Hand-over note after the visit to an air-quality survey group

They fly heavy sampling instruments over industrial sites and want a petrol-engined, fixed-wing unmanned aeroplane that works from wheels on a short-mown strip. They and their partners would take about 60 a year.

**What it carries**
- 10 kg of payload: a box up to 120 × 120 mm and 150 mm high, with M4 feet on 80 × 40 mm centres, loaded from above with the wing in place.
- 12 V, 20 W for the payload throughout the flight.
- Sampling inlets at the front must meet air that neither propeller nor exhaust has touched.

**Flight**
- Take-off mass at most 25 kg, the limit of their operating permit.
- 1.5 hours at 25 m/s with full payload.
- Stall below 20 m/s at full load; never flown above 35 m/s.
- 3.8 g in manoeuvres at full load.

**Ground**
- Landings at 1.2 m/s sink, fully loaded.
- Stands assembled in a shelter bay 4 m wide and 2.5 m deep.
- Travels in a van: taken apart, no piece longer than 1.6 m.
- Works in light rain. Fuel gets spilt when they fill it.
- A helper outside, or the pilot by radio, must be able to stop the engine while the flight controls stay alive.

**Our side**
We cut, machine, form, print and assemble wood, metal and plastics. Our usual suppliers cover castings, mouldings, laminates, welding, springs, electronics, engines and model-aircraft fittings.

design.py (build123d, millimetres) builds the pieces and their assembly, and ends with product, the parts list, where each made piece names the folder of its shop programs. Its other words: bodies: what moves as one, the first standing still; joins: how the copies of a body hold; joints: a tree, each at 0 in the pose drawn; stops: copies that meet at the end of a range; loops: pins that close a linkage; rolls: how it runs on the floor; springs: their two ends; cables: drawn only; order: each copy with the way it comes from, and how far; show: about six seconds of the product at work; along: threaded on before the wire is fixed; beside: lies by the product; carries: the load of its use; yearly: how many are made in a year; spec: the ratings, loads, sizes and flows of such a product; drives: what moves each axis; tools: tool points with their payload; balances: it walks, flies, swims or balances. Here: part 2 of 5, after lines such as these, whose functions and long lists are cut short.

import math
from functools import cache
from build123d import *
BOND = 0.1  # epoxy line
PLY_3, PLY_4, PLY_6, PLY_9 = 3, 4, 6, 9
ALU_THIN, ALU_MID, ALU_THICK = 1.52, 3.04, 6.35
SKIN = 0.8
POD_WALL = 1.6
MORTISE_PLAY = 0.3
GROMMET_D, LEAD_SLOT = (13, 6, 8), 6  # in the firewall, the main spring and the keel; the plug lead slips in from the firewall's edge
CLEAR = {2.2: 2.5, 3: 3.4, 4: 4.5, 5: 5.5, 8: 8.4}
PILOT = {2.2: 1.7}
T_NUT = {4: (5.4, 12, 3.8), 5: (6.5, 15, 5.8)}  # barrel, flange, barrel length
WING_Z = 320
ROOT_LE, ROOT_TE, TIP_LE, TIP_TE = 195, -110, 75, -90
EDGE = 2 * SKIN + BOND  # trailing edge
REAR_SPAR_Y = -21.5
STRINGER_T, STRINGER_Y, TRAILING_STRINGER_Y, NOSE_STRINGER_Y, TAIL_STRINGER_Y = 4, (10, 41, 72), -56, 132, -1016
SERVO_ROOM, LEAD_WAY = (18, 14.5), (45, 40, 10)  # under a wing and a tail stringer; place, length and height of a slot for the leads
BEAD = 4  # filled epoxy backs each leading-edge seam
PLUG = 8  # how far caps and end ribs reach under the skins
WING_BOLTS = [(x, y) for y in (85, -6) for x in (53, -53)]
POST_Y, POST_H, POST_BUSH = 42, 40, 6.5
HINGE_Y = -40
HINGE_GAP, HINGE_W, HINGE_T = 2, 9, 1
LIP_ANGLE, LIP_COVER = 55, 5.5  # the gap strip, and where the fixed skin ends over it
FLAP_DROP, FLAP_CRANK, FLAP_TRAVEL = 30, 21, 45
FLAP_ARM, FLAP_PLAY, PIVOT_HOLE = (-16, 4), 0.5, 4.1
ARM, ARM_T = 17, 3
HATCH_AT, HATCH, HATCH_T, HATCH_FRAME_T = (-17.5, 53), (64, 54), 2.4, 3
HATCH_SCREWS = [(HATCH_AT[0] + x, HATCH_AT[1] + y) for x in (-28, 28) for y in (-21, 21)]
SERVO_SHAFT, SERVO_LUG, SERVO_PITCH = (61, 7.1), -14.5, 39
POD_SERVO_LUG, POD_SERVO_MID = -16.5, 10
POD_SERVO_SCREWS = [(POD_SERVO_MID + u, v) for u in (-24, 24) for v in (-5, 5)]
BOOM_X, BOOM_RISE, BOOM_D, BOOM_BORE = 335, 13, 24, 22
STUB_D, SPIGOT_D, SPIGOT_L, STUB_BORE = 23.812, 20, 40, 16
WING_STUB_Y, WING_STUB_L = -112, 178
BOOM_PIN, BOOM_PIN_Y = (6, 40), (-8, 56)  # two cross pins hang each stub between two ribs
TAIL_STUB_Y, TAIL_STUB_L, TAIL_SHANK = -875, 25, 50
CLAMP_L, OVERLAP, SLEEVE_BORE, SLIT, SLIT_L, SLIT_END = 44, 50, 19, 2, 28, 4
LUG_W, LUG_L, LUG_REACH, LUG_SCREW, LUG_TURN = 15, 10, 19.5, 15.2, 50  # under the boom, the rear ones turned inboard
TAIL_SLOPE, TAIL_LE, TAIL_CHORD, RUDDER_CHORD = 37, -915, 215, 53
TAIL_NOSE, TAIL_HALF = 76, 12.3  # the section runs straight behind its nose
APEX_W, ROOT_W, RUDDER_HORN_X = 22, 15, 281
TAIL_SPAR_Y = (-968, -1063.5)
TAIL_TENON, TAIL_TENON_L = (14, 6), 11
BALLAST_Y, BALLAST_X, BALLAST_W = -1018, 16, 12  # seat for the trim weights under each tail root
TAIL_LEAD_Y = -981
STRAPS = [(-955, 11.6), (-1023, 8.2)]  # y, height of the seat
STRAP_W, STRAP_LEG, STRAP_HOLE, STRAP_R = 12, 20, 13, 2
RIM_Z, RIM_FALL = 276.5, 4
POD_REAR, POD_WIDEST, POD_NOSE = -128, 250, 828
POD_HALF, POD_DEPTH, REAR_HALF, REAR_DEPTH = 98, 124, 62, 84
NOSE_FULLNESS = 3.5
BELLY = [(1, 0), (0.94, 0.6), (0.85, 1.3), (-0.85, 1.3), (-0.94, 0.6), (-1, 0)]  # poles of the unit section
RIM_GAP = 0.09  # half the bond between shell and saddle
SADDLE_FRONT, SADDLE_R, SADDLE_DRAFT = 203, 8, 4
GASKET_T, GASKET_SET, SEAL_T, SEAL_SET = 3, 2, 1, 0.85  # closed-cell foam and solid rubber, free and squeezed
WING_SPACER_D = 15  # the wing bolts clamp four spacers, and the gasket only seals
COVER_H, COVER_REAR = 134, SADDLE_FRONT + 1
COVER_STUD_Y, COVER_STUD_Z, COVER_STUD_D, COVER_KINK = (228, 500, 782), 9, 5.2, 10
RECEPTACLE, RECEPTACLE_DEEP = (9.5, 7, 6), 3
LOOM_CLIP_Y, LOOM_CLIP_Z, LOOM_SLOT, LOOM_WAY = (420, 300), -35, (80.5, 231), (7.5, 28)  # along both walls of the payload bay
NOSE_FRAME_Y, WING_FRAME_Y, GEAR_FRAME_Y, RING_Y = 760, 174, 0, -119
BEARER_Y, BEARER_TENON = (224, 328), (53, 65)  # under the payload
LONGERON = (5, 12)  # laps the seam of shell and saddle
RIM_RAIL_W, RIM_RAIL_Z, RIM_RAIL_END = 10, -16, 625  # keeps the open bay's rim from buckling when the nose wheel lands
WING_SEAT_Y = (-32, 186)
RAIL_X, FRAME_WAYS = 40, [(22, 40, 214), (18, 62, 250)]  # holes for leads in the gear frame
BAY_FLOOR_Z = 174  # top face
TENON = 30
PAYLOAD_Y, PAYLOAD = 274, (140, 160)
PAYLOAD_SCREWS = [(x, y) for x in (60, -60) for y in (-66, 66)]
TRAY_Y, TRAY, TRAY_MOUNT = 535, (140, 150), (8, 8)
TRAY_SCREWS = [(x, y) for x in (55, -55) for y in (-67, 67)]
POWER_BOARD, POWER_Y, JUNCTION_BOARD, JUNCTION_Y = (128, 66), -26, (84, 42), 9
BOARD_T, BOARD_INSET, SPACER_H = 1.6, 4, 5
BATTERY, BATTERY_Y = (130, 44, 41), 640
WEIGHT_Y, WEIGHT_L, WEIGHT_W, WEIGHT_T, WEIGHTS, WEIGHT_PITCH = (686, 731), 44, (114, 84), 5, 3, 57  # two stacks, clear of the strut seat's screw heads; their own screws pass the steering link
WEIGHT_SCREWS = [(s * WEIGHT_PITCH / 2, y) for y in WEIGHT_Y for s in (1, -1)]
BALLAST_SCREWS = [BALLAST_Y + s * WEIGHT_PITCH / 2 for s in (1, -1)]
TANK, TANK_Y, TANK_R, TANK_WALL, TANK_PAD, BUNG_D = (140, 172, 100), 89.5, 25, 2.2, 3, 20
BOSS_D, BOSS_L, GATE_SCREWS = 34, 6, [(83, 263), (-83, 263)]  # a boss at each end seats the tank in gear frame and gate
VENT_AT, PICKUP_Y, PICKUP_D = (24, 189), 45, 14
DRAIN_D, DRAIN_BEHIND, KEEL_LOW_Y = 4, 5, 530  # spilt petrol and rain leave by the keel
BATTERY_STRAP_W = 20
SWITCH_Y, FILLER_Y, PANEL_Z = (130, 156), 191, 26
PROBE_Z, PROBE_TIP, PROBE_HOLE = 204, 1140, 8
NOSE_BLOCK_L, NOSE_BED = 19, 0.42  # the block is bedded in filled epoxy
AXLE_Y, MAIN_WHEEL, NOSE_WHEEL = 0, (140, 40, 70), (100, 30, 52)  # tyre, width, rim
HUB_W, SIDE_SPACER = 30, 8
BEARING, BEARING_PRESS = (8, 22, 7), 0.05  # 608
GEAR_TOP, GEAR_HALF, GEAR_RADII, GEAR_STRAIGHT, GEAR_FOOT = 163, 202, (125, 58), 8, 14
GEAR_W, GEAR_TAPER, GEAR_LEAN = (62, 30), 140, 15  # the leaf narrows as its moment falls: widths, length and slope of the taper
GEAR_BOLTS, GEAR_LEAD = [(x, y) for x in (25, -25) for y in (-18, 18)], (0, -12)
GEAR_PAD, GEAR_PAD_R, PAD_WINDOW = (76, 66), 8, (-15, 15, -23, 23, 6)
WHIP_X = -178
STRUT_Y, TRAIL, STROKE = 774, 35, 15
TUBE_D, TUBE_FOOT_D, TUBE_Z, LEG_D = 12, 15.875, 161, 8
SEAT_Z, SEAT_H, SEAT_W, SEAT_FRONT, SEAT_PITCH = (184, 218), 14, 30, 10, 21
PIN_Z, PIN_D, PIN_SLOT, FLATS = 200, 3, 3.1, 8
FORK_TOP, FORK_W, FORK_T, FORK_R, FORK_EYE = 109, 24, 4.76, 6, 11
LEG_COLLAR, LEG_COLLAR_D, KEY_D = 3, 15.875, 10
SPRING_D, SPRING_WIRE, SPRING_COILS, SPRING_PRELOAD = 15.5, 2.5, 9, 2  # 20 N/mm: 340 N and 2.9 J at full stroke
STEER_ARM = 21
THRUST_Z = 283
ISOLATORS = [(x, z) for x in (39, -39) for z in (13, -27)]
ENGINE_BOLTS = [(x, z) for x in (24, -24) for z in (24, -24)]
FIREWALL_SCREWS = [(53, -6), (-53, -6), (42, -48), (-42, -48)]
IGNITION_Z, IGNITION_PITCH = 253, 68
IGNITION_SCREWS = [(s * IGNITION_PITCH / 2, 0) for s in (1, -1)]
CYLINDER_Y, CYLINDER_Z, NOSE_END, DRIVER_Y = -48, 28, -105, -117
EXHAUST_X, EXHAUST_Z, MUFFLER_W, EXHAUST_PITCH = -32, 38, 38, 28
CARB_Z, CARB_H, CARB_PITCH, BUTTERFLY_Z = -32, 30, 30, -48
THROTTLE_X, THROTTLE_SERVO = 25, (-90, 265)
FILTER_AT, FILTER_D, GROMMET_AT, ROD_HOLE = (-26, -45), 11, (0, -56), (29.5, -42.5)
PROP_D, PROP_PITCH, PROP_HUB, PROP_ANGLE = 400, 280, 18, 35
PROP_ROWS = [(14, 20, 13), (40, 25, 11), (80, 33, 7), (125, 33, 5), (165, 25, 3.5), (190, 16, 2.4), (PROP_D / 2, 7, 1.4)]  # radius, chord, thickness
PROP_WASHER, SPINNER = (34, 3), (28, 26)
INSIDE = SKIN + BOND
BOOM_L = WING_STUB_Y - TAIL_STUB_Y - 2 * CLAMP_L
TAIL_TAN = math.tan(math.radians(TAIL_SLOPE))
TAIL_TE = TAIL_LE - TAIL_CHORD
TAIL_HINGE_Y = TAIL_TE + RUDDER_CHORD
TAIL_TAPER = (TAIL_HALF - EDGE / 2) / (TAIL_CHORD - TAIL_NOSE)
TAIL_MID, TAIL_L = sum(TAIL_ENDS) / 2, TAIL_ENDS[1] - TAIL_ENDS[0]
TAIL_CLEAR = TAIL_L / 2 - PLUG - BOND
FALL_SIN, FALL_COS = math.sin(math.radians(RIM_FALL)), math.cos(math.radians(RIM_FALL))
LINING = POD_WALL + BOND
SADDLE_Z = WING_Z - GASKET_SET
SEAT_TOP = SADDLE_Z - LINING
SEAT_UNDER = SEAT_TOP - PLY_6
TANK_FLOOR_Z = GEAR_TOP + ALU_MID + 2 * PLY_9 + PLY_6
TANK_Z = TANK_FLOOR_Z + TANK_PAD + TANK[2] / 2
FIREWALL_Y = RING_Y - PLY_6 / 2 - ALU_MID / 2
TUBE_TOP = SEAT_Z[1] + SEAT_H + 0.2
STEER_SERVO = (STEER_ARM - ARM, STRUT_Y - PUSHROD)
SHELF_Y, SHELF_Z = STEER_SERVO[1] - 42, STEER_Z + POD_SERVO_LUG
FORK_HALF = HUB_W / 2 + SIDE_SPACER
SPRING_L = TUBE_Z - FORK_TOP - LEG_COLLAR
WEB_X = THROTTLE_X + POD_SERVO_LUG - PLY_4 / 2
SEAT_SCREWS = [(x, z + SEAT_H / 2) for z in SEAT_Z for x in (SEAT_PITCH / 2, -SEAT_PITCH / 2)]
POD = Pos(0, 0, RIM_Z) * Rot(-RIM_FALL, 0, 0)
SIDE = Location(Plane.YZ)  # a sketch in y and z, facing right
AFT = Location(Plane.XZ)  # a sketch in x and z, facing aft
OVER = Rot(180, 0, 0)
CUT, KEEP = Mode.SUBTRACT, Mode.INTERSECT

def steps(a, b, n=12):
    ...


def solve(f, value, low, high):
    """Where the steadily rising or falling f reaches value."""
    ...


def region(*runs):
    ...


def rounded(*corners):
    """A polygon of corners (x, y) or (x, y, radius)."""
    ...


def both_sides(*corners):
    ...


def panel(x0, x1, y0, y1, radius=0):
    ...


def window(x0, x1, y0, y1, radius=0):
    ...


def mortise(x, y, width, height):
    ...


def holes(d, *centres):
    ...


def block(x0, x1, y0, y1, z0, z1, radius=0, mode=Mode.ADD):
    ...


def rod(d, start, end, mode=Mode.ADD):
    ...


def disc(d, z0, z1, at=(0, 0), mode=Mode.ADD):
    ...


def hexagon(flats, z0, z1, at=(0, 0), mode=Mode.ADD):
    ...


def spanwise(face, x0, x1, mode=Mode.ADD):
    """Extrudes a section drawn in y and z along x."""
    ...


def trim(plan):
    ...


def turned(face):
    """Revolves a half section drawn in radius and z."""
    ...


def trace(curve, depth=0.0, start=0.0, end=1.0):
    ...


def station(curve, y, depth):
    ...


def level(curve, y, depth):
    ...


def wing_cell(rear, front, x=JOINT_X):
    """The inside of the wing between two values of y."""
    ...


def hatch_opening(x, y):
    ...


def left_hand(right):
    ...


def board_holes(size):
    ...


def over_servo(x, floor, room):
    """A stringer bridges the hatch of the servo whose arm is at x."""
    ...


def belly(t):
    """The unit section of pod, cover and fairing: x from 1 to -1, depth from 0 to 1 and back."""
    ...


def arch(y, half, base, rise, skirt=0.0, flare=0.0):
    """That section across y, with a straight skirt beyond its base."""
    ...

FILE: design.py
@cache
def make_flap_bracket():
    spar = REAR_SPAR_Y - PLY_3 / 2 - BOND
    with BuildPart() as bracket:
        with BuildSketch():
            add(wing_cell(ROOT_TE + 14, spar))
            add(panel(spar - 1, spar + PLY_3 + 4, 8, 18))
            add(rounded((HINGE_Y - 16, 2), (HINGE_Y - 5.5, -FLAP_DROP - 6, 5.5), (HINGE_Y + 6, -FLAP_DROP - 6, 5.5), (HINGE_Y + 7, 2)))
            holes(PIVOT_HOLE, (HINGE_Y, -FLAP_DROP))
            holes(11, (HINGE_Y + 3, 11.5))
            holes(8, (HINGE_Y - 16, 8.5))
        extrude(amount=ALU_MID / 2, both=True)
    return bracket.part


@cache
def make_hatch_frame():
    with BuildPart() as frame:
        with BuildSketch():
            RectangleRounded(HATCH[0] + 8, HATCH[1] + 10, 4)
            RectangleRounded(42, 48, 1, mode=CUT)
        extrude(amount=HATCH_FRAME_T)
        for x, y in HATCH_SCREWS:
            centre = (x - HATCH_AT[0], y - HATCH_AT[1])
            disc(9, 0, 5.5, centre)
            disc(4, 0, 5.5, centre, CUT)
    return frame.part


@cache
def make_right_servo_cover():
    (x, y), (shaft_y, shaft_z) = HATCH_AT, SERVO_SHAFT
    with BuildPart() as cover:
        with BuildSketch(Plane.XY.offset(INSIDE)):
            with Locations(HATCH_AT):
                RectangleRounded(*HATCH, 4)
            holes(CLEAR[3], *HATCH_SCREWS)
            window(-ARM_T - 1, 1, shaft_y - 13, shaft_y + 13, 1.5)
        extrude(amount=-HATCH_T)
        for post_y in (y - SERVO_PITCH / 2, y + SERVO_PITCH / 2):
            block(SERVO_LUG - 10, SERVO_LUG, post_y - 3.2, post_y + 3.2, INSIDE, shaft_z + 4.5)
            rod(PILOT[2.2], (SERVO_LUG - 10, post_y, shaft_z), (SERVO_LUG, post_y, shaft_z), CUT)
    return cover.part


@cache
def make_left_servo_cover():
    return left_hand(make_right_servo_cover())


# ---------------------------------------------------------------- booms and tail

SPIGOT_R = SPIGOT_D / 2 - 0.02  # f7 in the sleeve's H8


def wing_stub_profile():
    return [(SPIGOT_R - 0.8, SPIGOT_L), (SPIGOT_R, SPIGOT_L - 0.8), (SPIGOT_R, 0), (STUB_D / 2, 0), (STUB_D / 2, -WING_STUB_L)]


def tail_stub_profile():
    end = -TAIL_STUB_L - TAIL_SHANK
    return [*wing_stub_profile()[:-1], (STUB_D / 2, -TAIL_STUB_L), (SPIGOT_R, -TAIL_STUB_L), (SPIGOT_R, end + 0.8), (SPIGOT_R - 0.8, end)]


STUB_HOLLOW = (21, WING_STUB_L - 20)  # drilled out to save weight


@cache
def make_wing_stub():
    (d, depth), end = STUB_HOLLOW, -WING_STUB_L
    with BuildPart() as stub:
        turned(region((STUB_BORE / 2, SPIGOT_L), *wing_stub_profile(), (d / 2, end), (d / 2, end + depth), (STUB_BORE / 2, end + depth)))
        for y in BOOM_PIN_Y:
            rod(BOOM_PIN[0] + BOND, (-STUB_D, 0, WING_STUB_Y - y), (STUB_D, 0, WING_STUB_Y - y), CUT)
    return stub.part


@cache
def make_tail_stub():
    with BuildPart() as stub:
        turned(region((STUB_BORE / 2, SPIGOT_L), *tail_stub_profile(), (STUB_BORE / 2, -TAIL_STUB_L - TAIL_SHANK)))
    return stub.part


def lug_outline(radius=2.5):
    with BuildSketch() as lug:
        Circle(BOOM_D / 2 + 0.5)
        add(panel(-LUG_W / 2, LUG_W / 2, -LUG_REACH, 0, 1))
        fillet([v for v in lug.vertices() if abs(abs(v.X) - LUG_W / 2) < 1e-4 and v.Y > -LUG_SCREW], radius)
    return lug.sketch.face()


def sleeve_profile():
    spigot, end = BOOM_BORE / 2 - BOND, CLAMP_L + OVERLAP
    return [(spigot - 0.5, end), (spigot, end - 0.5), (spigot, CLAMP_L), (BOOM_D / 2, CLAMP_L), (BOOM_D / 2, LUG_L)]


def sleeve_bore():
    return [(SPIGOT_D / 2 + 0.5, 0), (SPIGOT_D / 2, 0.5), (SPIGOT_D / 2, SPIGOT_L + 0.5), (SLEEVE_BORE / 2, SPIGOT_L + 1)]


@cache
def make_clamp_sleeve():
    screw = lambda x: (x, -LUG_SCREW, LUG_L / 2)
    with BuildPart() as sleeve:
        extrude(lug_outline(), LUG_L)
        turned(region((0, CLAMP_L + OVERLAP), *sleeve_profile(), (0, LUG_L)))
        revolve(Plane.XZ * region((0, 0), *sleeve_bore(), (SLEEVE_BORE / 2, CLAMP_L + OVERLAP), (0, CLAMP_L + OVERLAP)), Axis.Z, mode=CUT)
        block(-SLIT / 2, SLIT / 2, -LUG_REACH - 1, 0, 0, SLIT_L, mode=CUT)
        rod(SLIT_END, (0, 0, SLIT_L), (0, -LUG_REACH, SLIT_L), CUT)
        rod(CLEAR[4], screw(0), screw(LUG_W), CUT)
        rod(4, screw(0), screw(-LUG_W), CUT)
    return sleeve.part


@cache
def make_boom():
    with BuildPart() as boom:
        disc(BOOM_D, 0, BOOM_L)
        disc(BOOM_BORE, 0, BOOM_L, mode=CUT)
    return boom.part


def tail_nose(s):
    """Half the tail's section, from its leading edge to where it runs straight."""
    curl = TAIL_HALF / 2 + TAIL_NOSE * TAIL_TAPER
    return Vector(TAIL_LE - TAIL_NOSE * s * s, (TAIL_HALF + curl) * s - curl * s**3)


def tail_half(y, depth=0.0):
    if y > TAIL_LE - TAIL_NOSE:
        return level(tail_nose, y, depth)
    return EDGE / 2 + (y - TAIL_TE) * TAIL_TAPER - depth * math.hypot(1, TAIL_TAPER)


def tail_section(rear=TAIL_TE, depth=0.0):
    top, half = trace(tail_nose, depth), tail_half(rear, depth)
    return region(top, (rear, half), (rear, -half), [Vector(p.X, -p.Y) for p in top[::-1]])


def tail_skin_section(rear):
    return region(trace(tail_nose, 0, 0.004), (rear, tail_half(rear)), (rear, tail_half(rear, SKIN)), trace(tail_nose, SKIN, 0.005)[::-1])


@cache
def make_tail_upper_skin():
    with BuildPart() as skin:
        spanwise(tail_skin_section(TAIL_HINGE_Y + LIP_COVER - 1), BOND - TAIL_L / 2, TAIL_L / 2 - BOND)
    return skin.part


def tail_plan():
    with BuildSketch() as plan:
        add(panel(-TAIL_L, TAIL_L, TAIL_TE, TAIL_LE + 20))
        hatch_opening(RUDDER_HORN_X - TAIL_MID, TAIL_HINGE_Y - 0.2)
    return plan.sketch.face()


@cache
def make_right_tail_lower_skin():
    with BuildPart() as skin:
        spanwise(tail_skin_section(TAIL_HINGE_Y + HINGE_GAP / 2).mirror(Plane.XZ), BOND - TAIL_L / 2, TAIL_L / 2 - BOND)
        trim(tail_plan())
    return skin.part


@cache
def make_left_tail_lower_skin():
    return left_hand(make_right_tail_lower_skin())


def tail_spar(k):
    half = min(tail_half(TAIL_SPAR_Y[k] + side, INSIDE) for side in (-PLY_3 / 2, PLY_3 / 2))
    with BuildPart() as spar:
        with BuildSketch():
            Rectangle(2 * TAIL_CLEAR, 2 * half)
            Rectangle(2 * (TAIL_CLEAR + TAIL_TENON_L), TAIL_TENON[k])
            if k == 0:
                with GridLocations(34, 1, 10, 1):
                    SlotOverall(24, half, mode=CUT)
        extrude(amount=PLY_3 / 2, both=True)
    return spar.part


@cache
def make_tail_main_spar():
    return tail_spar(0)


@cache
def make_tail_rear_spar():
    return tail_spar(1)


@cache
def make_tail_stringer():
    with BuildPart() as stringer:
        with BuildSketch():
            Rectangle(2 * TAIL_CLEAR, 2 * tail_half(TAIL_STRINGER_Y - STRINGER_T / 2, INSIDE))
            over_servo(RUDDER_HORN_X - TAIL_MID, -tail_half(TAIL_STRINGER_Y), SERVO_ROOM[1])
        extrude(amount=STRINGER_T / 2, both=True)
    return stringer.part


@cache
def make_tail_bead():
    top = trace(tail_nose, INSIDE, 0, station(tail_nose, TAIL_LE - BEAD, INSIDE))
    with BuildPart() as bead:
        spanwise(region(top, [Vector(p.X, -p.Y) for p in top[::-1]]), -TAIL_CLEAR, TAIL_CLEAR)
    return bead.part


def spar_pockets(face, way):
    """For the tenons of both tail spars, from the plug's face along x."""
    for y, height in zip(TAIL_SPAR_Y, TAIL_TENON):
        wide, high = (PLY_3 + MORTISE_PLAY) / 2, (height + MORTISE_PLAY) / 2
        spanwise(panel(y - wide, y + wide, -high, high), *sorted((face, face + way * (TAIL_TENON_L + MORTISE_PLAY))), CUT)


def tail_plug():
    return tail_section(TAIL_SPAR_Y[1] - PLY_3 / 2, INSIDE)


def nose_pocket():
    return rounded((TAIL_LE - 14, 6, 3), (TAIL_LE - 48, 9, 3), (TAIL_LE - 48, -9, 3), (TAIL_LE - 14, -6, 3))


@cache
def make_tail_root():
    """The panel's lower rib, swelling into the socket for the boom stub."""
    front, widest = TAIL_STUB_Y - TAIL_STUB_L, TAIL_LE - 45
    flank = rounded((0, front), (BOOM_D / 2, front), (TAIL_HALF + 1.7, TAIL_LE - 20, 150), (TAIL_HALF + 1.7, widest - 15, 150), (EDGE / 2 + 0.3, TAIL_TE - 0.3), (0, TAIL_TE - 0.3))
    with BuildPart() as root:
        revolve(flank, Axis.Y)
        spanwise(tail_section(), -ROOT_W, 0)
        spanwise(tail_plug(), -ROOT_W - PLUG, -ROOT_W)
        with BuildSketch(Plane.YZ):
            with Locations((BALLAST_Y, 0)):
                SlotCenterToCenter(WEIGHT_PITCH, BALLAST_W)
        extrude(amount=BALLAST_X)
        for y in BALLAST_SCREWS:
            rod(5, (0, y, 0), (BALLAST_X, y, 0), CUT)
        spar_pockets(-ROOT_W - PLUG, 1)
        bore = SPIGOT_D / 2 + BOND
        revolve(region((0, front), (bore + 0.5, front), (bore, front - 0.5), (bore, front - TAIL_SHANK - 1), (9, TAIL_LEAD_Y - 20), (3, TAIL_HINGE_Y), (0, TAIL_HINGE_Y)), Axis.Y, mode=CUT)
        spanwise(rounded((TAIL_LEAD_Y + 7, 7, 3), (TAIL_LEAD_Y - 70, 3, 2), (TAIL_LEAD_Y - 70, -3, 2), (TAIL_LEAD_Y + 7, -7, 3)), -ROOT_W - PLUG, 0, CUT)
        spanwise(nose_pocket(), -ROOT_W - PLUG, -bore - 3, CUT)
    return root.part


def strap_screw_x(seat):
    return STRAP_HOLE - seat * TAIL_TAN


@cache
def make_right_apex_rib():
    with BuildPart() as rib:
        spanwise(tail_section(), -APEX_W, APEX_W)
        spanwise(tail_plug(), APEX_W, APEX_W + PLUG)
        split(bisect_by=Plane((0, 0, 0), z_dir=(1, 0, TAIL_TAN)), keep=Keep.TOP)
        spar_pockets(APEX_W + PLUG, -1)
        spanwise(nose_pocket(), 13, APEX_W + PLUG, CUT)
        spanwise(rounded((TAIL_LE - 59, 9, 3), (TAIL_LE - 140, 3.5, 2), (TAIL_LE - 140, -3.5, 2), (TAIL_LE - 59, -9, 3)), 13, APEX_W + PLUG, CUT)
        spanwise(rounded((TAIL_LE - 51, 8, 3), (TAIL_LE - 98, 5.5, 3), (TAIL_LE - 98, -5.5, 3), (TAIL_LE - 51, -8, 3)), -APEX_W, 14, CUT)
        for y, seat in STRAPS:
            ridge, side = -seat * TAIL_TAN, STRAP_W / 2 + 0.3
            block(-APEX_W, ridge + STRAP_LEG + 0.5, y - side, y + side, seat, 20, mode=CUT)
            block(-APEX_W, ridge + 2.5, y - side, y + side, seat - 1.5, 20, mode=CUT)
            disc(4, seat - 7, seat, (strap_screw_x(seat), y), CUT)
    return rib.part


@cache
def make_left_apex_rib():
    return left_hand(make_right_apex_rib())


@cache
def make_apex_strap():
    """Its origin is the sharp inside corner of the V."""
    end, out = Vector(STRAP_LEG, 0).rotate(Axis.Z, -TAIL_SLOPE), Vector(STRAP_LEG, ALU_THIN).rotate(Axis.Z, -TAIL_SLOPE)
    peak = ALU_THIN / math.cos(math.radians(TAIL_SLOPE))
    with BuildPart() as strap:
        section = rounded((0, 0, STRAP_R), (end.X, end.Y), (out.X, out.Y), (0, peak, STRAP_R + ALU_THIN), (-out.X, out.Y), (-end.X, end.Y))
        extrude(Plane.XZ * section, STRAP_W / 2, both=True)
        with Locations(*(Rot(0, s * TAIL_SLOPE, 0) * Pos(s * STRAP_HOLE, 0, 0) for s in (1, -1))):
            Cylinder(CLEAR[3] / 2, 4 * ALU_THIN, mode=CUT)
    return strap.part


# ---------------------------------------------------------------- pod


def pod_size(y, inset=0.0, depth=POD_DEPTH):
    """Half width at the rim, and depth below it."""
    if y < POD_WIDEST:
        aft = ((POD_WIDEST - y) / (POD_WIDEST - POD_REAR)) ** 3
        return POD_HALF - (POD_HALF - REAR_HALF) * aft - inset, depth - (POD_DEPTH - REAR_DEPTH) * aft - inset
    full = math.sqrt(max(1 - ((y - POD_WIDEST) / (POD_NOSE - inset - POD_WIDEST)) ** NOSE_FULLNESS, 0))
    return (POD_HALF - inset) * full, (depth - inset) * full


def hull_rows(rear, inset, rise):
    """y, half width and height from rear to the nose, closer together where it rounds off. A positive rise gives the cover."""
    for angle in steps(0, 88, 26):
        y = rear + (POD_NOSE - inset - rear) * math.sin(math.radians(angle))
        half, depth = pod_size(y, inset, abs(rise))
        yield y, half, math.copysign(depth, rise)


def hull_sections(rear, inset=0.0, rise=-POD_DEPTH, skirt=0.0):
    return [arch(y, half, 0, height, skirt * height / rise, skirt * 0.1 * half / abs(rise)) for y, half, height in hull_rows(rear, inset, rise)]


def rim_place(y, z, inset, rise):
    """On the right wall of shell or cover, z out along its normal and y up."""

    def wall(y, z):
        half, depth = pod_size(y, inset, abs(rise))
        return Vector(half * belly(solve(lambda t: belly(t)[1], z / math.copysign(depth, rise), -0.1, 0.5))[0], y, z)

    along, up = wall(y + 1, z) - wall(y - 1, z), wall(y, z + 1) - wall(y, z - 1)
    return Location(Plane(wall(y, z), x_dir=along, z_dir=along.cross(up)))


def along_rim(y, z):
    """The pod's own y at that place of the aircraft."""
    return y * FALL_COS - (z - RIM_Z) * FALL_SIN


VENT = Pos(0, VENT_AT[1], -pod_size(VENT_AT[1])[1]) * OVER


def keel_openings():
    """For the gear pad, the nose strut and the tank's vent, seen square to the rim."""
    y, strut = along_rim(AXLE_Y, GEAR_TOP), along_rim(STRUT_Y, TUBE_Z)
    return [panel(-GEAR_PAD[0] / 2 - 1, GEAR_PAD[0] / 2 + 1, y - GEAR_PAD[1] / 2 - 2, y + GEAR_PAD[1] / 2 + 1, GEAR_PAD_R),
            Pos(0, strut) * Face(Wire.make_circle(TUBE_FOOT_D / 2 + 1)), Pos(0, VENT_AT[1]) * Face(Wire.make_circle(GROMMET_D[2] / 2))]


def drains():
    """Behind each frame that dams the falling keel, and at its lowest point; z outward."""
    keel = lambda along: Pos(0, along, -pod_size(along)[1]) * OVER
    stations = [*(y - DRAIN_BEHIND for y in (WING_FRAME_Y, *BEARER_Y)), KEEL_LOW_Y]
    return [keel(solve(lambda along: (POD * keel(along)).position.Y, y, 0, NOSE_FRAME_Y)) for y in stations]


PROBE = Pos(0, POD_NOSE, PROBE_Z) * AFT * OVER
PROBE_SCREW = Pos(0, POD_NOSE - 14, PROBE_Z + (PROBE_HOLE - 0.1) / 2 + 10)


@cache
def make_pod_shell():
    probe = [(POD.inverse() * PROBE * Pos(0, 0, z)).position for z in (-25, 10)]
    with BuildPart() as shell:
        loft(hull_sections(POD_REAR))
        loft(hull_sections(POD_REAR - 10, POD_WALL, skirt=10), mode=CUT)
        split(bisect_by=Plane.XY.offset(-RIM_GAP), keep=Keep.BOTTOM)
        for opening in keel_openings():
            extrude(opening, 200, dir=(0, 0, -1), mode=CUT)
        rod(PROBE_HOLE, *probe, CUT)
        with Locations(*drains()):
            Cylinder(DRAIN_D / 2, 10, mode=CUT)
    return shell.part


STUD_ON_LUG = Pos(0, 2 * COVER_STUD_Z, 0.1) * Rot(-COVER_KINK, 0, 0)


def cover_lugs():
    return pairs([rim_place(y, -COVER_STUD_Z, POD_WALL, -POD_DEPTH) for y in COVER_STUD_Y], "x")


def cover_studs():
    return [place * STUD_ON_LUG for place in cover_lugs()]


@cache
def make_cover_lug():
    """Bonded inside the rim, and kinked to stand square behind the cover's stud."""
    d, _, length = RECEPTACLE
    at = lambda y, z: (STUD_ON_LUG * Pos(0, y, z - RECEPTACLE_DEEP)).position
    head = [(p.Y, p.Z) for p in (at(-7.5, 0), at(7.5, 0), at(7.5, -length), at(-7.5, -length))]
    with BuildPart() as lug:
        spanwise(region((-5, -0.18), (5, -0.18), *head, (-5, -3.5)), -7, 7)
        rod(d + 2 * BOND, at(0, 1), at(0, -length - 1), CUT)
    return lug.part


@cache
def make_nose_block():
    """Fills the tip of the nose and carries the probe, which one screw holds."""
    on_probe = lambda z: (POD.inverse() * PROBE * Pos(0, 0, z)).position
    on_screw = lambda z: (POD.inverse() * PROBE_SCREW * Pos(0, 0, z)).position
    with BuildPart() as nose:
        loft(hull_sections(POD_NOSE - NOSE_BLOCK_L, LINING + NOSE_BED))
        rod(PROBE_HOLE + 0.2, on_probe(-30), on_probe(10), CUT)
        rod(8, on_screw(-0.5), on_screw(10), CUT)
        rod(4, on_screw(-12), on_screw(0), CUT)
    return nose.part


@cache
def make_nose_cover():
    with BuildPart() as cover:
        loft(hull_sections(COVER_REAR, rise=COVER_H))
        loft(hull_sections(COVER_REAR - 10, POD_WALL, COVER_H, 10), mode=CUT)
        with Locations(*cover_studs()):
            Cylinder(COVER_STUD_D / 2, 10, mode=CUT)
    return cover.part


def saddle_side(y, z, inset=0.0):
    return pod_size(y, inset)[0] - z * math.tan(math.radians(SADDLE_DRAFT))


def saddle_section(y, inset, foot):
    top = (SADDLE_Z - inset - RIM_Z + y * FALL_SIN) / FALL_COS
    low, high, radius = saddle_side(y, foot, inset), saddle_side(y, top, inset), SADDLE_R - inset
    return Pos(0, y, 0) * AFT * rounded((low, foot), (high, top, radius), (-high, top, radius), (-low, foot))


def saddle_lining():
    return [saddle_section(y, POD_WALL, -10) for y in steps(POD_REAR - 10, SADDLE_FRONT + 10, 8)]


def panel_place(y):
    """On the saddle's right wall, z outward."""
    wall = lambda y, z: Vector(saddle_side(y, z), y, z)
    along, up = wall(y + 1, PANEL_Z) - wall(y - 1, PANEL_Z), wall(y, PANEL_Z + 1) - wall(y, PANEL_Z)
    return Location(Plane(wall(y, PANEL_Z), x_dir=along, z_dir=along.cross(up)))


def panel_holes():
    """The two switches on the right, the fuel filler on the left."""
    return [*((panel_place(y), 6.2) for y in SWITCH_Y), (opposite(panel_place(FILLER_Y), "x"), 10.2)]


def saddle_openings():
    """A hand hole for the loom, and holes for the wing's spacers, seen square to the rim."""
    bolts = [Pos(x, along_rim(y, SADDLE_Z)) * Face(Wire.make_circle(WING_SPACER_D / 2 + 0.5)) for x, y in WING_BOLTS]
    return [panel(-36, 36, along_rim(30, SADDLE_Z), along_rim(112, SADDLE_Z), 10), *bolts]


@cache
def make_wing_saddle():
    with BuildPart() as saddle:
        loft([saddle_section(y, 0, RIM_GAP) for y in steps(POD_REAR, SADDLE_FRONT, 8)])
        loft(saddle_lining(), mode=CUT)
        for opening in saddle_openings():
            extrude(opening, 100, dir=(0, 0, 1), mode=CUT)
        for place, d in panel_holes():
            with Locations(place):
                Cylinder(d / 2, 10, mode=CUT)
    return saddle.part


def upright(y, point):
    """x and height at which the pod's line point(y along the rim) crosses the upright plane at y."""
    along = y
    for _ in range(12):
        x, z = point(along)
        along = (y - z * FALL_SIN) / FALL_COS
    return Vector(x, RIM_Z - along * FALL_SIN + z * FALL_COS)


def hull_edge(y, inset=LINING):
    """The shell's inside in the upright plane at y, from the right rim to the left."""
    return [upright(y, lambda a: (pod_size(a, inset)[0] * belly(t)[0], -pod_size(a, inset)[1] * belly(t)[1])) for t in steps(0, 1, 20)]


def half_width(y, z, inset=LINING):
    """Half the room between the pod's walls at y and height z."""
    along, up = along_rim(y, z), y * FALL_SIN + (z - RIM_Z) * FALL_COS
    half, depth = pod_size(along, inset)
    return saddle_side(along, up, inset) if up > 0 else half * belly(solve(lambda t: belly(t)[1], -up / depth, 0, 0.5))[0]


def bulkhead(y, top, inset=LINING, keel=None):
    """The pod's inside at y, up to the height top."""
    side = min(top - 4, SADDLE_Z - SADDLE_R)
    half, round_r = half_width(y, side, inset), top - side
    corner = [Vector(half, side), Vector(half - 0.34 * round_r, side + 0.7 * round_r), Vector(half - 1.1 * round_r, top)]
    left = [Vector(-p.X, p.Y) for p in corner]
    return region(keel or hull_edge(y, inset), Edge.make_three_point_arc(*left), Edge.make_three_point_arc(*corner[::-1]))


def deck(rear, front, z):
    """The pod's inside at height z."""
    right = [Vector(half_width(y, z), y) for y in steps(rear, front, 24)]
    return region(right, [Vector(-p.X, p.Y) for p in right[::-1]])


@cache
def make_nose_frame():
    with BuildPart() as frame:
        with BuildSketch():
            add(region(hull_edge(NOSE_FRAME_Y + PLY_6 / 2)))
            add(panel(-SEAT_W / 2 - 1, SEAT_W / 2 + 1, SEAT_Z[0], TUBE_TOP - 0.8, 3))
            holes(CLEAR[3], *SEAT_SCREWS)
            holes(10, (-26, PROBE_Z - 4))
            mortise(0, BAY_FLOOR_Z - PLY_4 / 2, TENON, PLY_4)
            for x in (32, -32):
                mortise(x, SHELF_Z - PLY_4 / 2, TENON / 2, PLY_4)
        extrude(amount=PLY_6 / 2, both=True)
    return frame.part


@cache
def make_wing_frame():
    with BuildPart() as frame:
        with BuildSketch():
            add(bulkhead(WING_FRAME_Y - PLY_4 / 2, SEAT_UNDER - BOND))
            add(panel(-TENON / 2, TENON / 2, SEAT_UNDER - 2, SEAT_TOP - 0.2))
            window(-TANK[0] / 2 - 2, TANK[0] / 2 + 2, TANK_FLOOR_Z - 0.5, 304, TANK_R)  # with the gate off, the tank slides out forward
            holes(T_NUT[4][0], *GATE_SCREWS)
            with Locations(LOOM_SLOT, (-LOOM_SLOT[0], LOOM_SLOT[1])):
                RectangleRounded(*LOOM_WAY, 3, mode=CUT)
            window(-32, 32, 151, 163, 5)
            mortise(0, BAY_FLOOR_Z - PLY_4 / 2, TENON, PLY_4)
            mortise(0, TANK_FLOOR_Z - PLY_6 / 2, TENON, PLY_6)
        extrude(amount=PLY_4 / 2, both=True)
    return frame.part


@cache
def make_tank_gate():
    x, z = GATE_SCREWS[0]
    with BuildPart() as gate:
        with BuildSketch():
            add(rounded(*both_sides((32, TANK_Z - 31, 10), (x - 13, z - 12, 5), (x + 9, z - 12, 5), (x + 9, z + 12, 5))))
            holes(BOSS_D + 1, (0, TANK_Z))
            holes(CLEAR[4], *GATE_SCREWS)
        extrude(amount=PLY_6 / 2, both=True)
    return gate.part


def longeron_edge(y):
    return pod_size(y, LINING + 0.5)[0]


@cache
def make_longeron():
    """It lies in the plane of the rim, half in the shell and half in the saddle."""
    rear, front = (RING_Y + PLY_6 / 2) / FALL_COS + 2.5, (WING_FRAME_Y - PLY_4 / 2) / FALL_COS - 0.6
    outer = [Vector(longeron_edge(y), y) for y in steps(rear, front)]
    with BuildPart() as longeron:
        extrude(region(outer, [p - Vector(LONGERON[0], 0) for p in outer[::-1]]), LONGERON[1] / 2, both=True)
    return longeron.part


@cache
def make_rim_rail():
    """It lies under the cover's lugs, from the wing frame to the steering shelf."""
    low, high = RIM_RAIL_Z - PLY_3 / 2, RIM_RAIL_Z + PLY_3 / 2
    rear, front = (WING_FRAME_Y + PLY_4 / 2 + BOND - low * FALL_SIN) / FALL_COS, (RIM_RAIL_END - BOND - high * FALL_SIN) / FALL_COS
    outer = [Vector(rim_place(y, low, LINING, -POD_DEPTH).position.X, y) for y in steps(rear, front, 24)]
    with BuildPart() as rail:
        extrude(region(outer, [p - Vector(RIM_RAIL_W, 0) for p in outer[::-1]]), PLY_3 / 2, both=True)
    return rail.part


@cache
def make_gear_frame():
    """Stands on the tank floor right over the leaf, and takes the landing load to the pod's walls and the wing seat."""
    y = GEAR_FRAME_Y - PLY_6 / 2
    with BuildPart() as frame:
        with BuildSketch():
            add(bulkhead(y, SEAT_UNDER - BOND))
            window(-POD_HALF, POD_HALF, 0, TANK_FLOOR_Z + BOND)
            add(panel(-TENON / 2, TENON / 2, TANK_FLOOR_Z - PLY_6 + 0.2, SEAT_TOP - 0.2))
            for s in (1, -1):
                window(*sorted((s * (RAIL_X - MORTISE_PLAY), s * POD_HALF)), SEAT_UNDER - PLY_6 - 2, WING_Z)
                window(*sorted((s * (longeron_edge(y) - LONGERON[0] - 2 * BOND), s * POD_HALF)), RIM_Z - LONGERON[1] / 2 - 0.4, RIM_Z + LONGERON[1] / 2 + 0.4)
                for d, x, z in FRAME_WAYS:
                    holes(d, (s * x, z))
            window(-50, 50, 274, 294, 9)
            holes(BOSS_D + 1, (0, TANK_Z))
            holes(POST_BUSH + BOND, *((x, IGNITION_Z) for x, _ in IGNITION_SCREWS))
        extrude(amount=PLY_6 / 2, both=True)
    return frame.part


@cache
def make_bearer(y):
    """Carries the bay floor on the shell's belly."""
    with BuildPart() as bearer:
        with BuildSketch():
            add(region(hull_edge(y - PLY_4 / 2)))
            window(-POD_HALF, POD_HALF, BAY_FLOOR_Z - PLY_4 - BOND, WING_Z)
            for s in (1, -1):
                add(panel(*sorted(s * x for x in BEARER_TENON), BAY_FLOOR_Z - PLY_4 - 1, BAY_FLOOR_Z - 0.2))
        extrude(amount=PLY_4 / 2, both=True)
    return bearer.part


def on_firewall(*points):
    return [(x, THRUST_Z + z) for x, z in points]


@cache
def make_rear_ring():
    y = RING_Y - PLY_6 / 2
    with BuildPart() as ring:
        with BuildSketch():
            add(bulkhead(y, SEAT_TOP))
            add(rounded((46, 305, 4), (-46, 305, 4), (-45, 249, 4), (-33.5, 241, 4), (-33.5, 218, 12), (33.5, 218, 12), (33.5, 241, 4), (45, 249, 4)), mode=CUT)
            holes(T_NUT[4][0], *on_firewall(*FIREWALL_SCREWS))
        extrude(amount=PLY_6 / 2, both=True)
    return ring.part

@cache
def make_firewall():
    """It just passes the pod's open end."""
    inset = LINING + 0.3
    half, depth = pod_size(POD_REAR, inset)
    keel = [Vector(half * u, RIM_Z - POD_REAR * FALL_SIN - depth * v * FALL_COS) for u, v in map(belly, steps(0, 1, 20))]
    with BuildPart() as wall:
        with BuildSketch():
            add(bulkhead(POD_REAR, SEAT_TOP - 0.5, inset, keel))
            holes(CLEAR[4], *on_firewall(*FIREWALL_SCREWS, *ISOLATORS))
            holes(GROMMET_D[0], *on_firewall(GROMMET_AT, FILTER_AT))
            window(GROMMET_AT[0] - LEAD_SLOT / 2, GROMMET_AT[0] + LEAD_SLOT / 2, 0, THRUST_Z + GROMMET_AT[1])
            with Locations(*on_firewall(ROD_HOLE)):
                RectangleRounded(12, 18, 3, mode=CUT)
            mortise(WEB_X, THROTTLE_SERVO[1], PLY_4, TENON)
        extrude(amount=ALU_MID / 2, both=True)
    return wall.part


def servo_cutout(place):
    with Locations(place * Pos(POD_SERVO_MID, 0)):
        Rectangle(40.6, 20.6, mode=CUT)
    holes(CLEAR[3], *(place * Pos(*screw) for screw in POD_SERVO_SCREWS))


@cache
def make_throttle_web():
    (y, z), wall = THROTTLE_SERVO, FIREWALL_Y + ALU_MID / 2
    with BuildPart() as web:
        with BuildSketch():
            add(rounded((wall + BOND, z - 19), (y + 41, z - 19, 4), (y + 41, z + 19, 4), (wall + BOND, z + 19)))
            add(panel(wall - ALU_MID, wall + 1, z - TENON / 2, z + TENON / 2))
            servo_cutout(Pos(y, z))
        extrude(amount=PLY_4 / 2, both=True)
    return web.part


@cache
def make_nut_plate():
    """Takes two of a servo's screws where no spanner has room."""
    with BuildPart() as plate:
        with BuildSketch():
            RectangleRounded(7, 18, 2)
            holes(3, *((0, y) for _, y in POD_SERVO_SCREWS[:2]))
        extrude(amount=ALU_MID / 2, both=True)
    return plate.part


@cache
def make_steering_shelf():
    """Two arms reach back along the walls to where the falling rim rails are level with it."""
    front, z = NOSE_FRAME_Y - PLY_6 / 2 - BOND, SHELF_Z - PLY_4
    tip, root = (half_width(y, z) - RIM_RAIL_W for y in (RIM_RAIL_END, SHELF_Y))
    with BuildPart() as shelf:
        with BuildSketch():
            add(deck(RIM_RAIL_END, front, z))
            add(rounded((-tip, RIM_RAIL_END), (tip, RIM_RAIL_END), (root, SHELF_Y, 4), (-root, SHELF_Y, 4)), mode=CUT)
            for x in (32, -32):
                add(panel(x - TENON / 4, x + TENON / 4, front - 1, front + PLY_6))
            servo_cutout(Pos(*STEER_SERVO) * Rot(0, 0, -90))
            holes(10, *WEIGHT_SCREWS)
        extrude(amount=PLY_4 / 2, both=True)
    return shelf.part


@cache
def make_bay_floor():
    rear, front = WING_FRAME_Y + PLY_4 / 2 + BOND, NOSE_FRAME_Y - PLY_6 / 2 - BOND
    with BuildPart() as floor:
        with BuildSketch():
            add(deck(rear, front, BAY_FLOOR_Z - PLY_4))
            add(panel(-TENON / 2, TENON / 2, rear - PLY_4, front + PLY_6))
            window(-48, 48, 204, 446, 12)
            holes(GROMMET_D[2], VENT_AT)
            for x, y in ((s * sum(BEARER_TENON) / 2, y) for s in (1, -1) for y in BEARER_Y):
                mortise(x, y, BEARER_TENON[1] - BEARER_TENON[0], PLY_4)
            window(-44, 44, 462, 602, 12)
            window(-44, 44, BATTERY_Y - 14, BATTERY_Y + 14, 8)
            window(-14, 14, 680, 742, 8)
            for side in (1, -1):
                mortise(0, BATTERY_Y + side * (BATTERY[1] / 2 + 1.5), BATTERY_STRAP_W + 2, 3)
            holes(T_NUT[4][0], *((x, y + PAYLOAD_Y) for x, y in PAYLOAD_SCREWS), *WEIGHT_SCREWS)
            holes(CLEAR[3], *((x, y + TRAY_Y) for x, y in TRAY_SCREWS))
        extrude(amount=PLY_4 / 2, both=True)
    return floor.part


@cache
def make_tank_floor():
    rear, front = AXLE_Y - GEAR_PAD[1] / 2 - 4, WING_FRAME_Y - PLY_4 / 2 - BOND
    with BuildPart() as floor:
        with BuildSketch():
            add(deck(rear, front, TANK_FLOOR_Z - PLY_6))
            add(panel(-TENON / 2, TENON / 2, front - 1, front + PLY_4))
            mortise(0, GEAR_FRAME_Y, TENON, PLY_6)
            holes(T_NUT[5][0], *((x, y + AXLE_Y) for x, y in GEAR_BOLTS))
            holes(8, (GEAR_LEAD[0], GEAR_LEAD[1] + AXLE_Y))
            window(-32, 32, 46, 94, 10)
            window(-32, 32, 108, 156, 10)
        extrude(amount=PLY_6 / 2, both=True)
    return floor.part


@cache
def make_gear_pad():
    with BuildPart() as pad:
        with BuildSketch():
            RectangleRounded(*GEAR_PAD, GEAR_PAD_R)
            holes(CLEAR[5], *GEAR_BOLTS)
            window(*PAD_WINDOW)
        extrude(amount=PLY_9 / 2, both=True)
    return pad.part


@cache
def make_wing_seat():
    rear, front = WING_SEAT_Y
    with BuildPart() as seat:
        with BuildSketch():
            add(rounded((-64, rear, 3), (64, rear, 3), (72, 30), (72, front, 3), (-72, front, 3), (-72, 30)))
            mortise(0, GEAR_FRAME_Y, TENON, PLY_6)
            mortise(0, WING_FRAME_Y, TENON, PLY_4)
            holes(CLEAR[5], *WING_BOLTS)
            window(-RAIL_X, RAIL_X, 11, 116, 10)
            window(-56, 56, 126, 164, 12)
            window(-RAIL_X, RAIL_X, -24, -10, 6)
        extrude(amount=PLY_6 / 2, both=True)
    return seat.part


@cache
def make_seat_rail():
    """Takes the wing bolts' pull straight into the saddle's wall."""
    wall = [Vector(half_width(y, SEAT_UNDER), y) for y in steps(-30, 118)]
    with BuildPart() as rail:
        with BuildSketch():
            add(region(wall, (RAIL_X, wall[-1].Y), (RAIL_X, wall[0].Y)))
            holes(T_NUT[5][0], *(bolt for bolt in WING_BOLTS if bolt[0] > 0))
        extrude(amount=PLY_6 / 2, both=True)
    return rail.part


@cache
def make_wing_gasket():
    with BuildPart() as gasket:
        with BuildSketch():
            add(panel(-66, 66, -36, 132, 8))
            holes(WING_SPACER_D + 0.5, *WING_BOLTS)
            window(-40, 40, -20, 116, 8)
        extrude(amount=GASKET_T / 2, both=True)
    return gasket.part


@cache
def make_payload_plate():
    with BuildPart() as plate:
        with BuildSketch():
            RectangleRounded(*PAYLOAD, 8)
            holes(CLEAR[4], *PAYLOAD_SCREWS)
            with GridLocations(80, 40, 2, 4):
                Circle(CLEAR[4] / 2, mode=CUT)
            with GridLocations(1, 70, 1, 2):
                Circle(27, mode=CUT)
        extrude(amount=ALU_THIN / 2, both=True)
    return plate.part


@cache
def make_trim_weight():
    with BuildPart() as weight:
        with BuildSketch():
            add(rounded(*both_sides((WEIGHT_W[0] / 2, -WEIGHT_L / 2, 6), (WEIGHT_W[1] / 2, WEIGHT_L / 2, 6))))
            holes(5, (WEIGHT_PITCH / 2, 0), (-WEIGHT_PITCH / 2, 0))
        extrude(amount=WEIGHT_T / 2, both=True)
    return weight.part


@cache
def make_avionics_tray():
    with BuildPart() as tray:
        with BuildSketch():
            RectangleRounded(*TRAY, 8)
            holes(CLEAR[3], *TRAY_SCREWS, *((x, y + POWER_Y) for x, y in board_holes(POWER_BOARD)))
            window(-50, 50, POWER_Y - 30, POWER_Y + 26, 8)
        extrude(amount=ALU_THIN / 2, both=True)
    return tray.part


def bare_board(size):
    with BuildPart() as board:
        with BuildSketch():
            Rectangle(*size)
            holes(3.2, *board_holes(size))
        extrude(amount=BOARD_T)
    return board.part


@cache
def make_power_board():
    return bare_board(POWER_BOARD)


@cache
def make_junction_board():
    return bare_board(JUNCTION_BOARD)


def tank_body(inset=0.0):
    r, end = BOSS_D / 2 - inset, TANK[1] / 2 + BOSS_L - inset
    with BuildPart() as body:
        Box(*(size - 2 * inset for size in TANK))
        fillet(body.edges(), TANK_R - inset)
        revolve(rounded((0, -end), (r, -end, 3 - inset), (r, end, 3 - inset), (0, end)), Axis.Y)
        fillet([edge for edge in body.edges().filter_by(GeomType.CIRCLE) if abs(edge.radius - r) < 1e-4 and abs(edge.arc_center.Y) < end - BOSS_L + 1], 1 + inset)
    return body.part


@cache
def make_fuel_tank():
    with BuildPart() as tank:
        add(tank_body())
        add(tank_body(TANK_WALL), mode=CUT)
        rod(BUNG_D, (0, 0, 0), (0, TANK[1], 0), CUT)
    return tank.part


@cache
def make_tank_pad():
    with BuildPart() as pad:
        extrude(panel(-44, 44, -62, 62, 6), TANK_PAD / 2, both=True)
    return pad.part


# ---------------------------------------------------------------- landing gear

GEAR_FLAT = GEAR_HALF - (GEAR_RADII[0] + GEAR_STRAIGHT) * math.sqrt(0.5) - GEAR_RADII[1] * (1 - math.sqrt(0.5))
GEAR_END = MAIN_WHEEL[0] / 2 - GEAR_FOOT
GEAR_SLOPE = Pos(GEAR_PAD[0] / 2, 0, GEAR_TOP - ALU_THICK / 2) * Rot(0, GEAR_LEAN, 0)  # x runs down the taper from the pad's edge


@cache
def make_main_spring():
    lead, root, tip = math.tan(math.radians(22.5)), GEAR_W[0] / 2, GEAR_W[1] / 2
    knee = GEAR_FLAT + GEAR_RADII[0] * lead
    face = lambda t: [(GEAR_HALF - t, GEAR_END), (GEAR_HALF - t, GEAR_TOP - GEAR_HALF + knee - t * lead, GEAR_RADII[1] - t), (knee - t * lead, GEAR_TOP - t, GEAR_RADII[0] - t)]
    both = lambda t: face(t) + [(-c[0], *c[1:]) for c in face(t)[::-1]]
    with BuildPart() as spring:
        extrude(Plane.XZ * rounded(*both(0), *both(ALU_THICK)[::-1]), root, both=True)
        for angle, s in ((angle, s) for angle in (0, 180) for s in (1, -1)):
            waste = region((0, s * root), (GEAR_TAPER, s * tip), (2 * GEAR_TAPER, s * tip), (2 * GEAR_TAPER, s * (root + 1)), (0, s * (root + 1)))
            extrude(Rot(0, 0, angle) * GEAR_SLOPE * waste, GEAR_TOP / 2, both=True, mode=CUT)
        fillet(spring.edges().filter_by(Axis.X).group_by(Axis.Z)[0], GEAR_FOOT)
        rod(CLEAR[8], (-GEAR_HALF, 0, MAIN_WHEEL[0] / 2), (GEAR_HALF, 0, MAIN_WHEEL[0] / 2), CUT)
        for d, centres in ((CLEAR[5], GEAR_BOLTS), (GROMMET_D[1], [GEAR_LEAD])):
            for centre in centres:
                disc(d, GEAR_TOP - 10, GEAR_TOP, centre, CUT)
    return spring.part


@cache
def make_antenna_bracket():
    """Clamped between leaf and gear pad, so that the leaf has no hole where it flexes."""
    with BuildPart() as bracket:
        with BuildSketch():
            RectangleRounded(*GEAR_PAD, GEAR_PAD_R)
            add(panel(WHIP_X - 10, 0, -14, 14, 6))
            window(*PAD_WINDOW)
            holes(CLEAR[5], *GEAR_BOLTS)
            holes(6.5, (WHIP_X, 0))
        extrude(amount=ALU_MID / 2, both=True)
    return bracket.part


def bush(d, bore, length):
    with BuildPart() as part:
        disc(d, 0, length)
        disc(bore, 0, length, mode=CUT)
    return part.part


SPACER_D, SPACER_BORE = 12, 8.2


@cache
def make_side_spacer():
    return bush(SPACER_D, SPACER_BORE, SIDE_SPACER)


@cache
def make_bearing_spacer():
    return bush(SPACER_D, SPACER_BORE, HUB_W - 2 * BEARING[2])


def two_flats(play=0.0):
    """The keyed end of the nose leg and of the steering tube."""
    with BuildSketch() as key:
        Circle((KEY_D + play) / 2)
        Rectangle(FLATS + play, 2 * KEY_D, mode=KEEP)
    return key.sketch.face()


KEY_L, FORK_KEY_L, KEY_THREAD = ALU_MID - 0.2, FORK_T - 0.2, 14
LEG_TOP = PIN_Z + 6
TUBE_BORE_TOP = LEG_TOP + STROKE  # the leg bottoms here, before its pin reaches the slot's end
SLOT_RUN = STROKE + 1


def tube_profile():
    r = TUBE_D / 2 - 0.04
    return [(KEY_D / 2, TUBE_TOP + KEY_L), (KEY_D / 2, TUBE_TOP), (r - 0.3, TUBE_TOP), (r, TUBE_TOP - 0.3), (r, SEAT_Z[0]), (TUBE_FOOT_D / 2, SEAT_Z[0])]


@cache
def make_steering_tube():
    with BuildPart() as tube:
        turned(region((2, TUBE_TOP + KEY_L), *tube_profile(), (TUBE_FOOT_D / 2, TUBE_Z), (LEG_D / 2, TUBE_Z), (LEG_D / 2, TUBE_BORE_TOP), (2, TUBE_BORE_TOP)))
        for side in (1, -1):
            block(*sorted((side * FLATS / 2, side * TUBE_D)), -TUBE_D, TUBE_D, TUBE_TOP, TUBE_TOP + KEY_L, mode=CUT)
        with BuildSketch(Plane.YZ):
            with Locations((0, PIN_Z + SLOT_RUN / 2)):
                SlotOverall(SLOT_RUN + PIN_D, PIN_SLOT, rotation=90)
        extrude(amount=TUBE_D, both=True, mode=CUT)
    return tube.part


def leg_profile():
    r = LEG_D / 2 - 0.03
    return [(r - 0.6, LEG_TOP), (r, LEG_TOP - 0.6), (r, FORK_TOP + LEG_COLLAR), (LEG_COLLAR_D / 2, FORK_TOP + LEG_COLLAR)]


@cache
def make_nose_leg():
    foot = FORK_TOP - FORK_KEY_L
    with BuildPart() as leg:
        turned(region((0, LEG_TOP), *leg_profile(), (LEG_COLLAR_D / 2, FORK_TOP), (0, FORK_TOP)))
        extrude(Pos(0, 0, foot) * two_flats(), FORK_KEY_L)
        disc(4, foot, foot + KEY_THREAD - 3, mode=CUT)
        disc(3.3, foot, foot + KEY_THREAD, mode=CUT)
        rod(PIN_D, (-LEG_D, 0, PIN_Z), (LEG_D, 0, PIN_Z), CUT)
    return leg.part


SEAT_BACK = NOSE_FRAME_Y + PLY_6 / 2 - STRUT_Y


def seat_outline():
    return rounded((-SEAT_W / 2, SEAT_BACK), (SEAT_W / 2, SEAT_BACK), (SEAT_W / 2, SEAT_FRONT, 1), (-SEAT_W / 2, SEAT_FRONT, 1))


@cache
def make_strut_seat():
    with BuildPart() as seat:
        extrude(seat_outline(), SEAT_H)
        disc(TUBE_D, 0, SEAT_H, mode=CUT)
        for x in (SEAT_PITCH / 2, -SEAT_PITCH / 2):
            rod(CLEAR[3], (x, SEAT_BACK, SEAT_H / 2), (x, SEAT_FRONT, SEAT_H / 2), CUT)
    return seat.part


@cache
def make_steering_arm():
    with BuildPart() as arm:
        with BuildSketch():
            add(rounded((-8.5, -9.5, 8), (STEER_ARM + 5, -5, 4.5), (STEER_ARM + 5, 5, 4.5), (-8.5, 9.5, 8)))
            add(two_flats(0.2), mode=CUT)
            holes(3, (STEER_ARM, 0))
        extrude(amount=ALU_MID / 2, both=True)
    return arm.part


FORK_KNEE = FORK_TOP - FORK_T - FORK_R - 12


def fork_cheek(top):
    """The fork seen from the side, up to the height top."""
    axle = NOSE_WHEEL[0] / 2
    return rounded((FORK_W / 2, top), (-FORK_W / 2, top), (-FORK_W / 2, FORK_KNEE, 10), (-TRAIL - FORK_EYE, axle + 4, FORK_EYE),
                   (-TRAIL - FORK_EYE, axle - FORK_EYE, FORK_EYE - 1), (-TRAIL + 6, axle - FORK_EYE, FORK_EYE), (FORK_W / 2, FORK_KNEE - 8, 20))


@cache
def make_nose_fork():
    inner, outer, under = FORK_HALF, FORK_HALF + FORK_T, FORK_TOP - FORK_T
    section = rounded((outer, 0), (outer, FORK_TOP, FORK_R + FORK_T), (-outer, FORK_TOP, FORK_R + FORK_T), (-outer, 0), (-inner, 0), (-inner, under, FORK_R), (inner, under, FORK_R), (inner, 0))
    with BuildPart() as fork:
        extrude(Plane.XZ * section, 2 * TRAIL, both=True)
        spanwise(fork_cheek(FORK_TOP + 1), -outer - 1, outer + 1, KEEP)
        extrude(Pos(0, 0, under) * two_flats(0.2), FORK_T, mode=CUT)
        rod(CLEAR[8], (-outer, -TRAIL, NOSE_WHEEL[0] / 2), (outer, -TRAIL, NOSE_WHEEL[0] / 2), CUT)
    return fork.part


@cache
def make_nose_spring():
    return bush(SPRING_D, SPRING_D - 2 * SPRING_WIRE, SPRING_L)


@cache
def make_tyre(d, width, rim):
    bead = HUB_W / 2 - 3
    with BuildPart() as tyre:
        turned(rounded((rim / 2, -bead), (rim / 2 + 5, -width / 2, 4), (d / 2, -width / 2, width * 0.46), (d / 2, width / 2, width * 0.46), (rim / 2 + 5, width / 2, 4), (rim / 2, bead)))
    return tyre.part


@cache
def make_hub(d, width, rim):
    half, seat, r = HUB_W / 2, (BEARING[1] - BEARING_PRESS) / 2, rim / 2
    side = [(9, half - BEARING[2]), (seat, half - BEARING[2]), (seat, half), (seat + 3, half), (seat + 3.5, 8), (r - 3.5, 8), (r - 2.5, half - 1), (r, half - 1)]
    with BuildPart() as hub:
        turned(region(*side, *((a, -z) for a, z in side[::-1])))
        with PolarLocations((seat + r) / 2, 6):
            Cylinder((r - seat) / 2 - 4, HUB_W, mode=CUT)
    return hub.part


@cache
def make_bearing_inner():
    return bush(12.5, BEARING[0], BEARING[2])


@cache
def make_bearing_outer():
    return bush(BEARING[1], 13.1, BEARING[2])


# ---------------------------------------------------------------- power unit


@cache
def make_engine_plate():
    with BuildPart() as plate:
        with BuildSketch():
            add(rounded((-47, -35, 8), (47, -35, 8), (47, 18, 8), (31, 32, 8), (-31, 32, 8), (-47, 18, 8)))
            holes(42, (0, 0))
            holes(CLEAR[4], *ISOLATORS)
            holes(5, *ENGINE_BOLTS)
        extrude(amount=ALU_THICK / 2, both=True)
    return plate.part


CARB_BOLTS = [CYLINDER_Y + s * CARB_PITCH / 2 for s in (1, -1)]
EXHAUST_BOLTS = [CYLINDER_Y + s * EXHAUST_PITCH / 2 for s in (1, -1)]


@cache
def make_crankcase():
    with BuildPart() as case:
        revolve(rounded((0, -4), (22, -4), (22, -22), (26, -24), (26, -72, 6), (17, -80), (15, NOSE_END, 2), (0, NOSE_END)), Axis.Y)
        with BuildSketch(Plane.XZ):
            RectangleRounded(60, 60, 6)
            holes(CLEAR[5], *ENGINE_BOLTS)
        extrude(amount=5)
        block(-19, 19, CYLINDER_Y - 23, CYLINDER_Y + 23, 0, CYLINDER_Z, 5)
        block(-14, 14, CYLINDER_Y - 21, CYLINDER_Y + 21, CARB_Z, 0, 5)  # reed block
        block(-5, 5, NOSE_END + 2, NOSE_END + 14, 10, 21, 2)  # Hall sensor
        for angle in (45, 135, 225, 315):
            extrude(Rot(0, angle, 0) * region((10, -70), (24, -70), (15.5, NOSE_END + 3), (10, NOSE_END + 3)), 1.5, both=True)
        rod(42, (0, -30, 0), (0, -70, 0), CUT)
        rod(12.1, (0, -70, 0), (0, NOSE_END, 0), CUT)
        for y in CARB_BOLTS:
            disc(4, CARB_Z, CARB_Z + 12, (0, y), CUT)
    return case.part


@cache
def make_cylinder():
    centre = (0, CYLINDER_Y)
    with BuildPart() as cylinder:
        disc(38, CYLINDER_Z, 80, centre)
        for z in steps(38, 78, 8):
            block(-28, 28, CYLINDER_Y - 30, CYLINDER_Y + 30, z, z + 2, 16)
        for x in (-21, -15.5, -10, 10, 15.5, 21):
            block(x - 1, x + 1, CYLINDER_Y - 22, CYLINDER_Y + 22, 80, 91 - abs(x) / 4)
        block(EXHAUST_X, -10, CYLINDER_Y - 20, CYLINDER_Y + 20, EXHAUST_Z - 7, EXHAUST_Z + 8.5)
        hexagon(14, 80, 87, centre)  # spark plug
        disc(13, 87, 108, centre)  # its shielded cap
        rod(9, (0, CYLINDER_Y, 102), (20, CYLINDER_Y, 102))
        for y in EXHAUST_BOLTS:
            rod(5, (EXHAUST_X, y, EXHAUST_Z), (EXHAUST_X + 12, y, EXHAUST_Z), CUT)
    return cylinder.part


DRIVE_PINS = [(0, 11.5), (0, -11.5)]
CRANK_THREAD = (PROP_HUB - 2, PROP_HUB + PROP_WASHER[1] + 12)


@cache
def make_crankshaft():
    """z runs aft from the face of the propeller driver."""
    gap = NOSE_END - DRIVER_Y
    with BuildPart() as shaft:
        disc(12, -gap - 36, 0)
        disc(40, -gap - 46, -gap - 35.1)  # web
        disc(8, -gap - 63, -gap - 46, (15, 0))  # crank pin
        disc(32, 0.2 - gap, 0)
        disc(10, 0, CRANK_THREAD[0])
        disc(8, *CRANK_THREAD)
        for centre in DRIVE_PINS:
            disc(3, 0, 6, centre)
    return shaft.part


@cache
def make_propeller():
    """A pusher: z runs aft, and it turns anticlockwise seen from behind."""

    def blade_section(radius, chord, thickness):
        twist = min(math.degrees(math.atan(PROP_PITCH / (2 * math.pi * radius))), radius * 0.75, 30)
        return Pos(radius, 0, PROP_HUB / 2) * Rot(-twist, 0, 0) * SIDE * region(*(Edge.make_bezier(*((s * u * chord / 2, s * v * thickness / 2) for u, v in BELLY)) for s in (1, -1)))

    with BuildPart() as propeller:
        Cylinder(PROP_HUB, PROP_HUB, rotation=(0, 0, 90), align=(Align.CENTER, Align.CENTER, Align.MIN))
        for angle in (0, 180):
            loft([Rot(0, 0, angle) * blade_section(*row) for row in PROP_ROWS])
        disc(10.05, 0, PROP_HUB, mode=CUT)
        for centre in DRIVE_PINS:
            disc(3.05, 0, 7, centre, CUT)
    return propeller.part


@cache
def make_propeller_washer():
    return bush(PROP_WASHER[0], SPACER_BORE, PROP_WASHER[1])


SPINNER_HOLE = (14, 17)  # depth of thread and drill
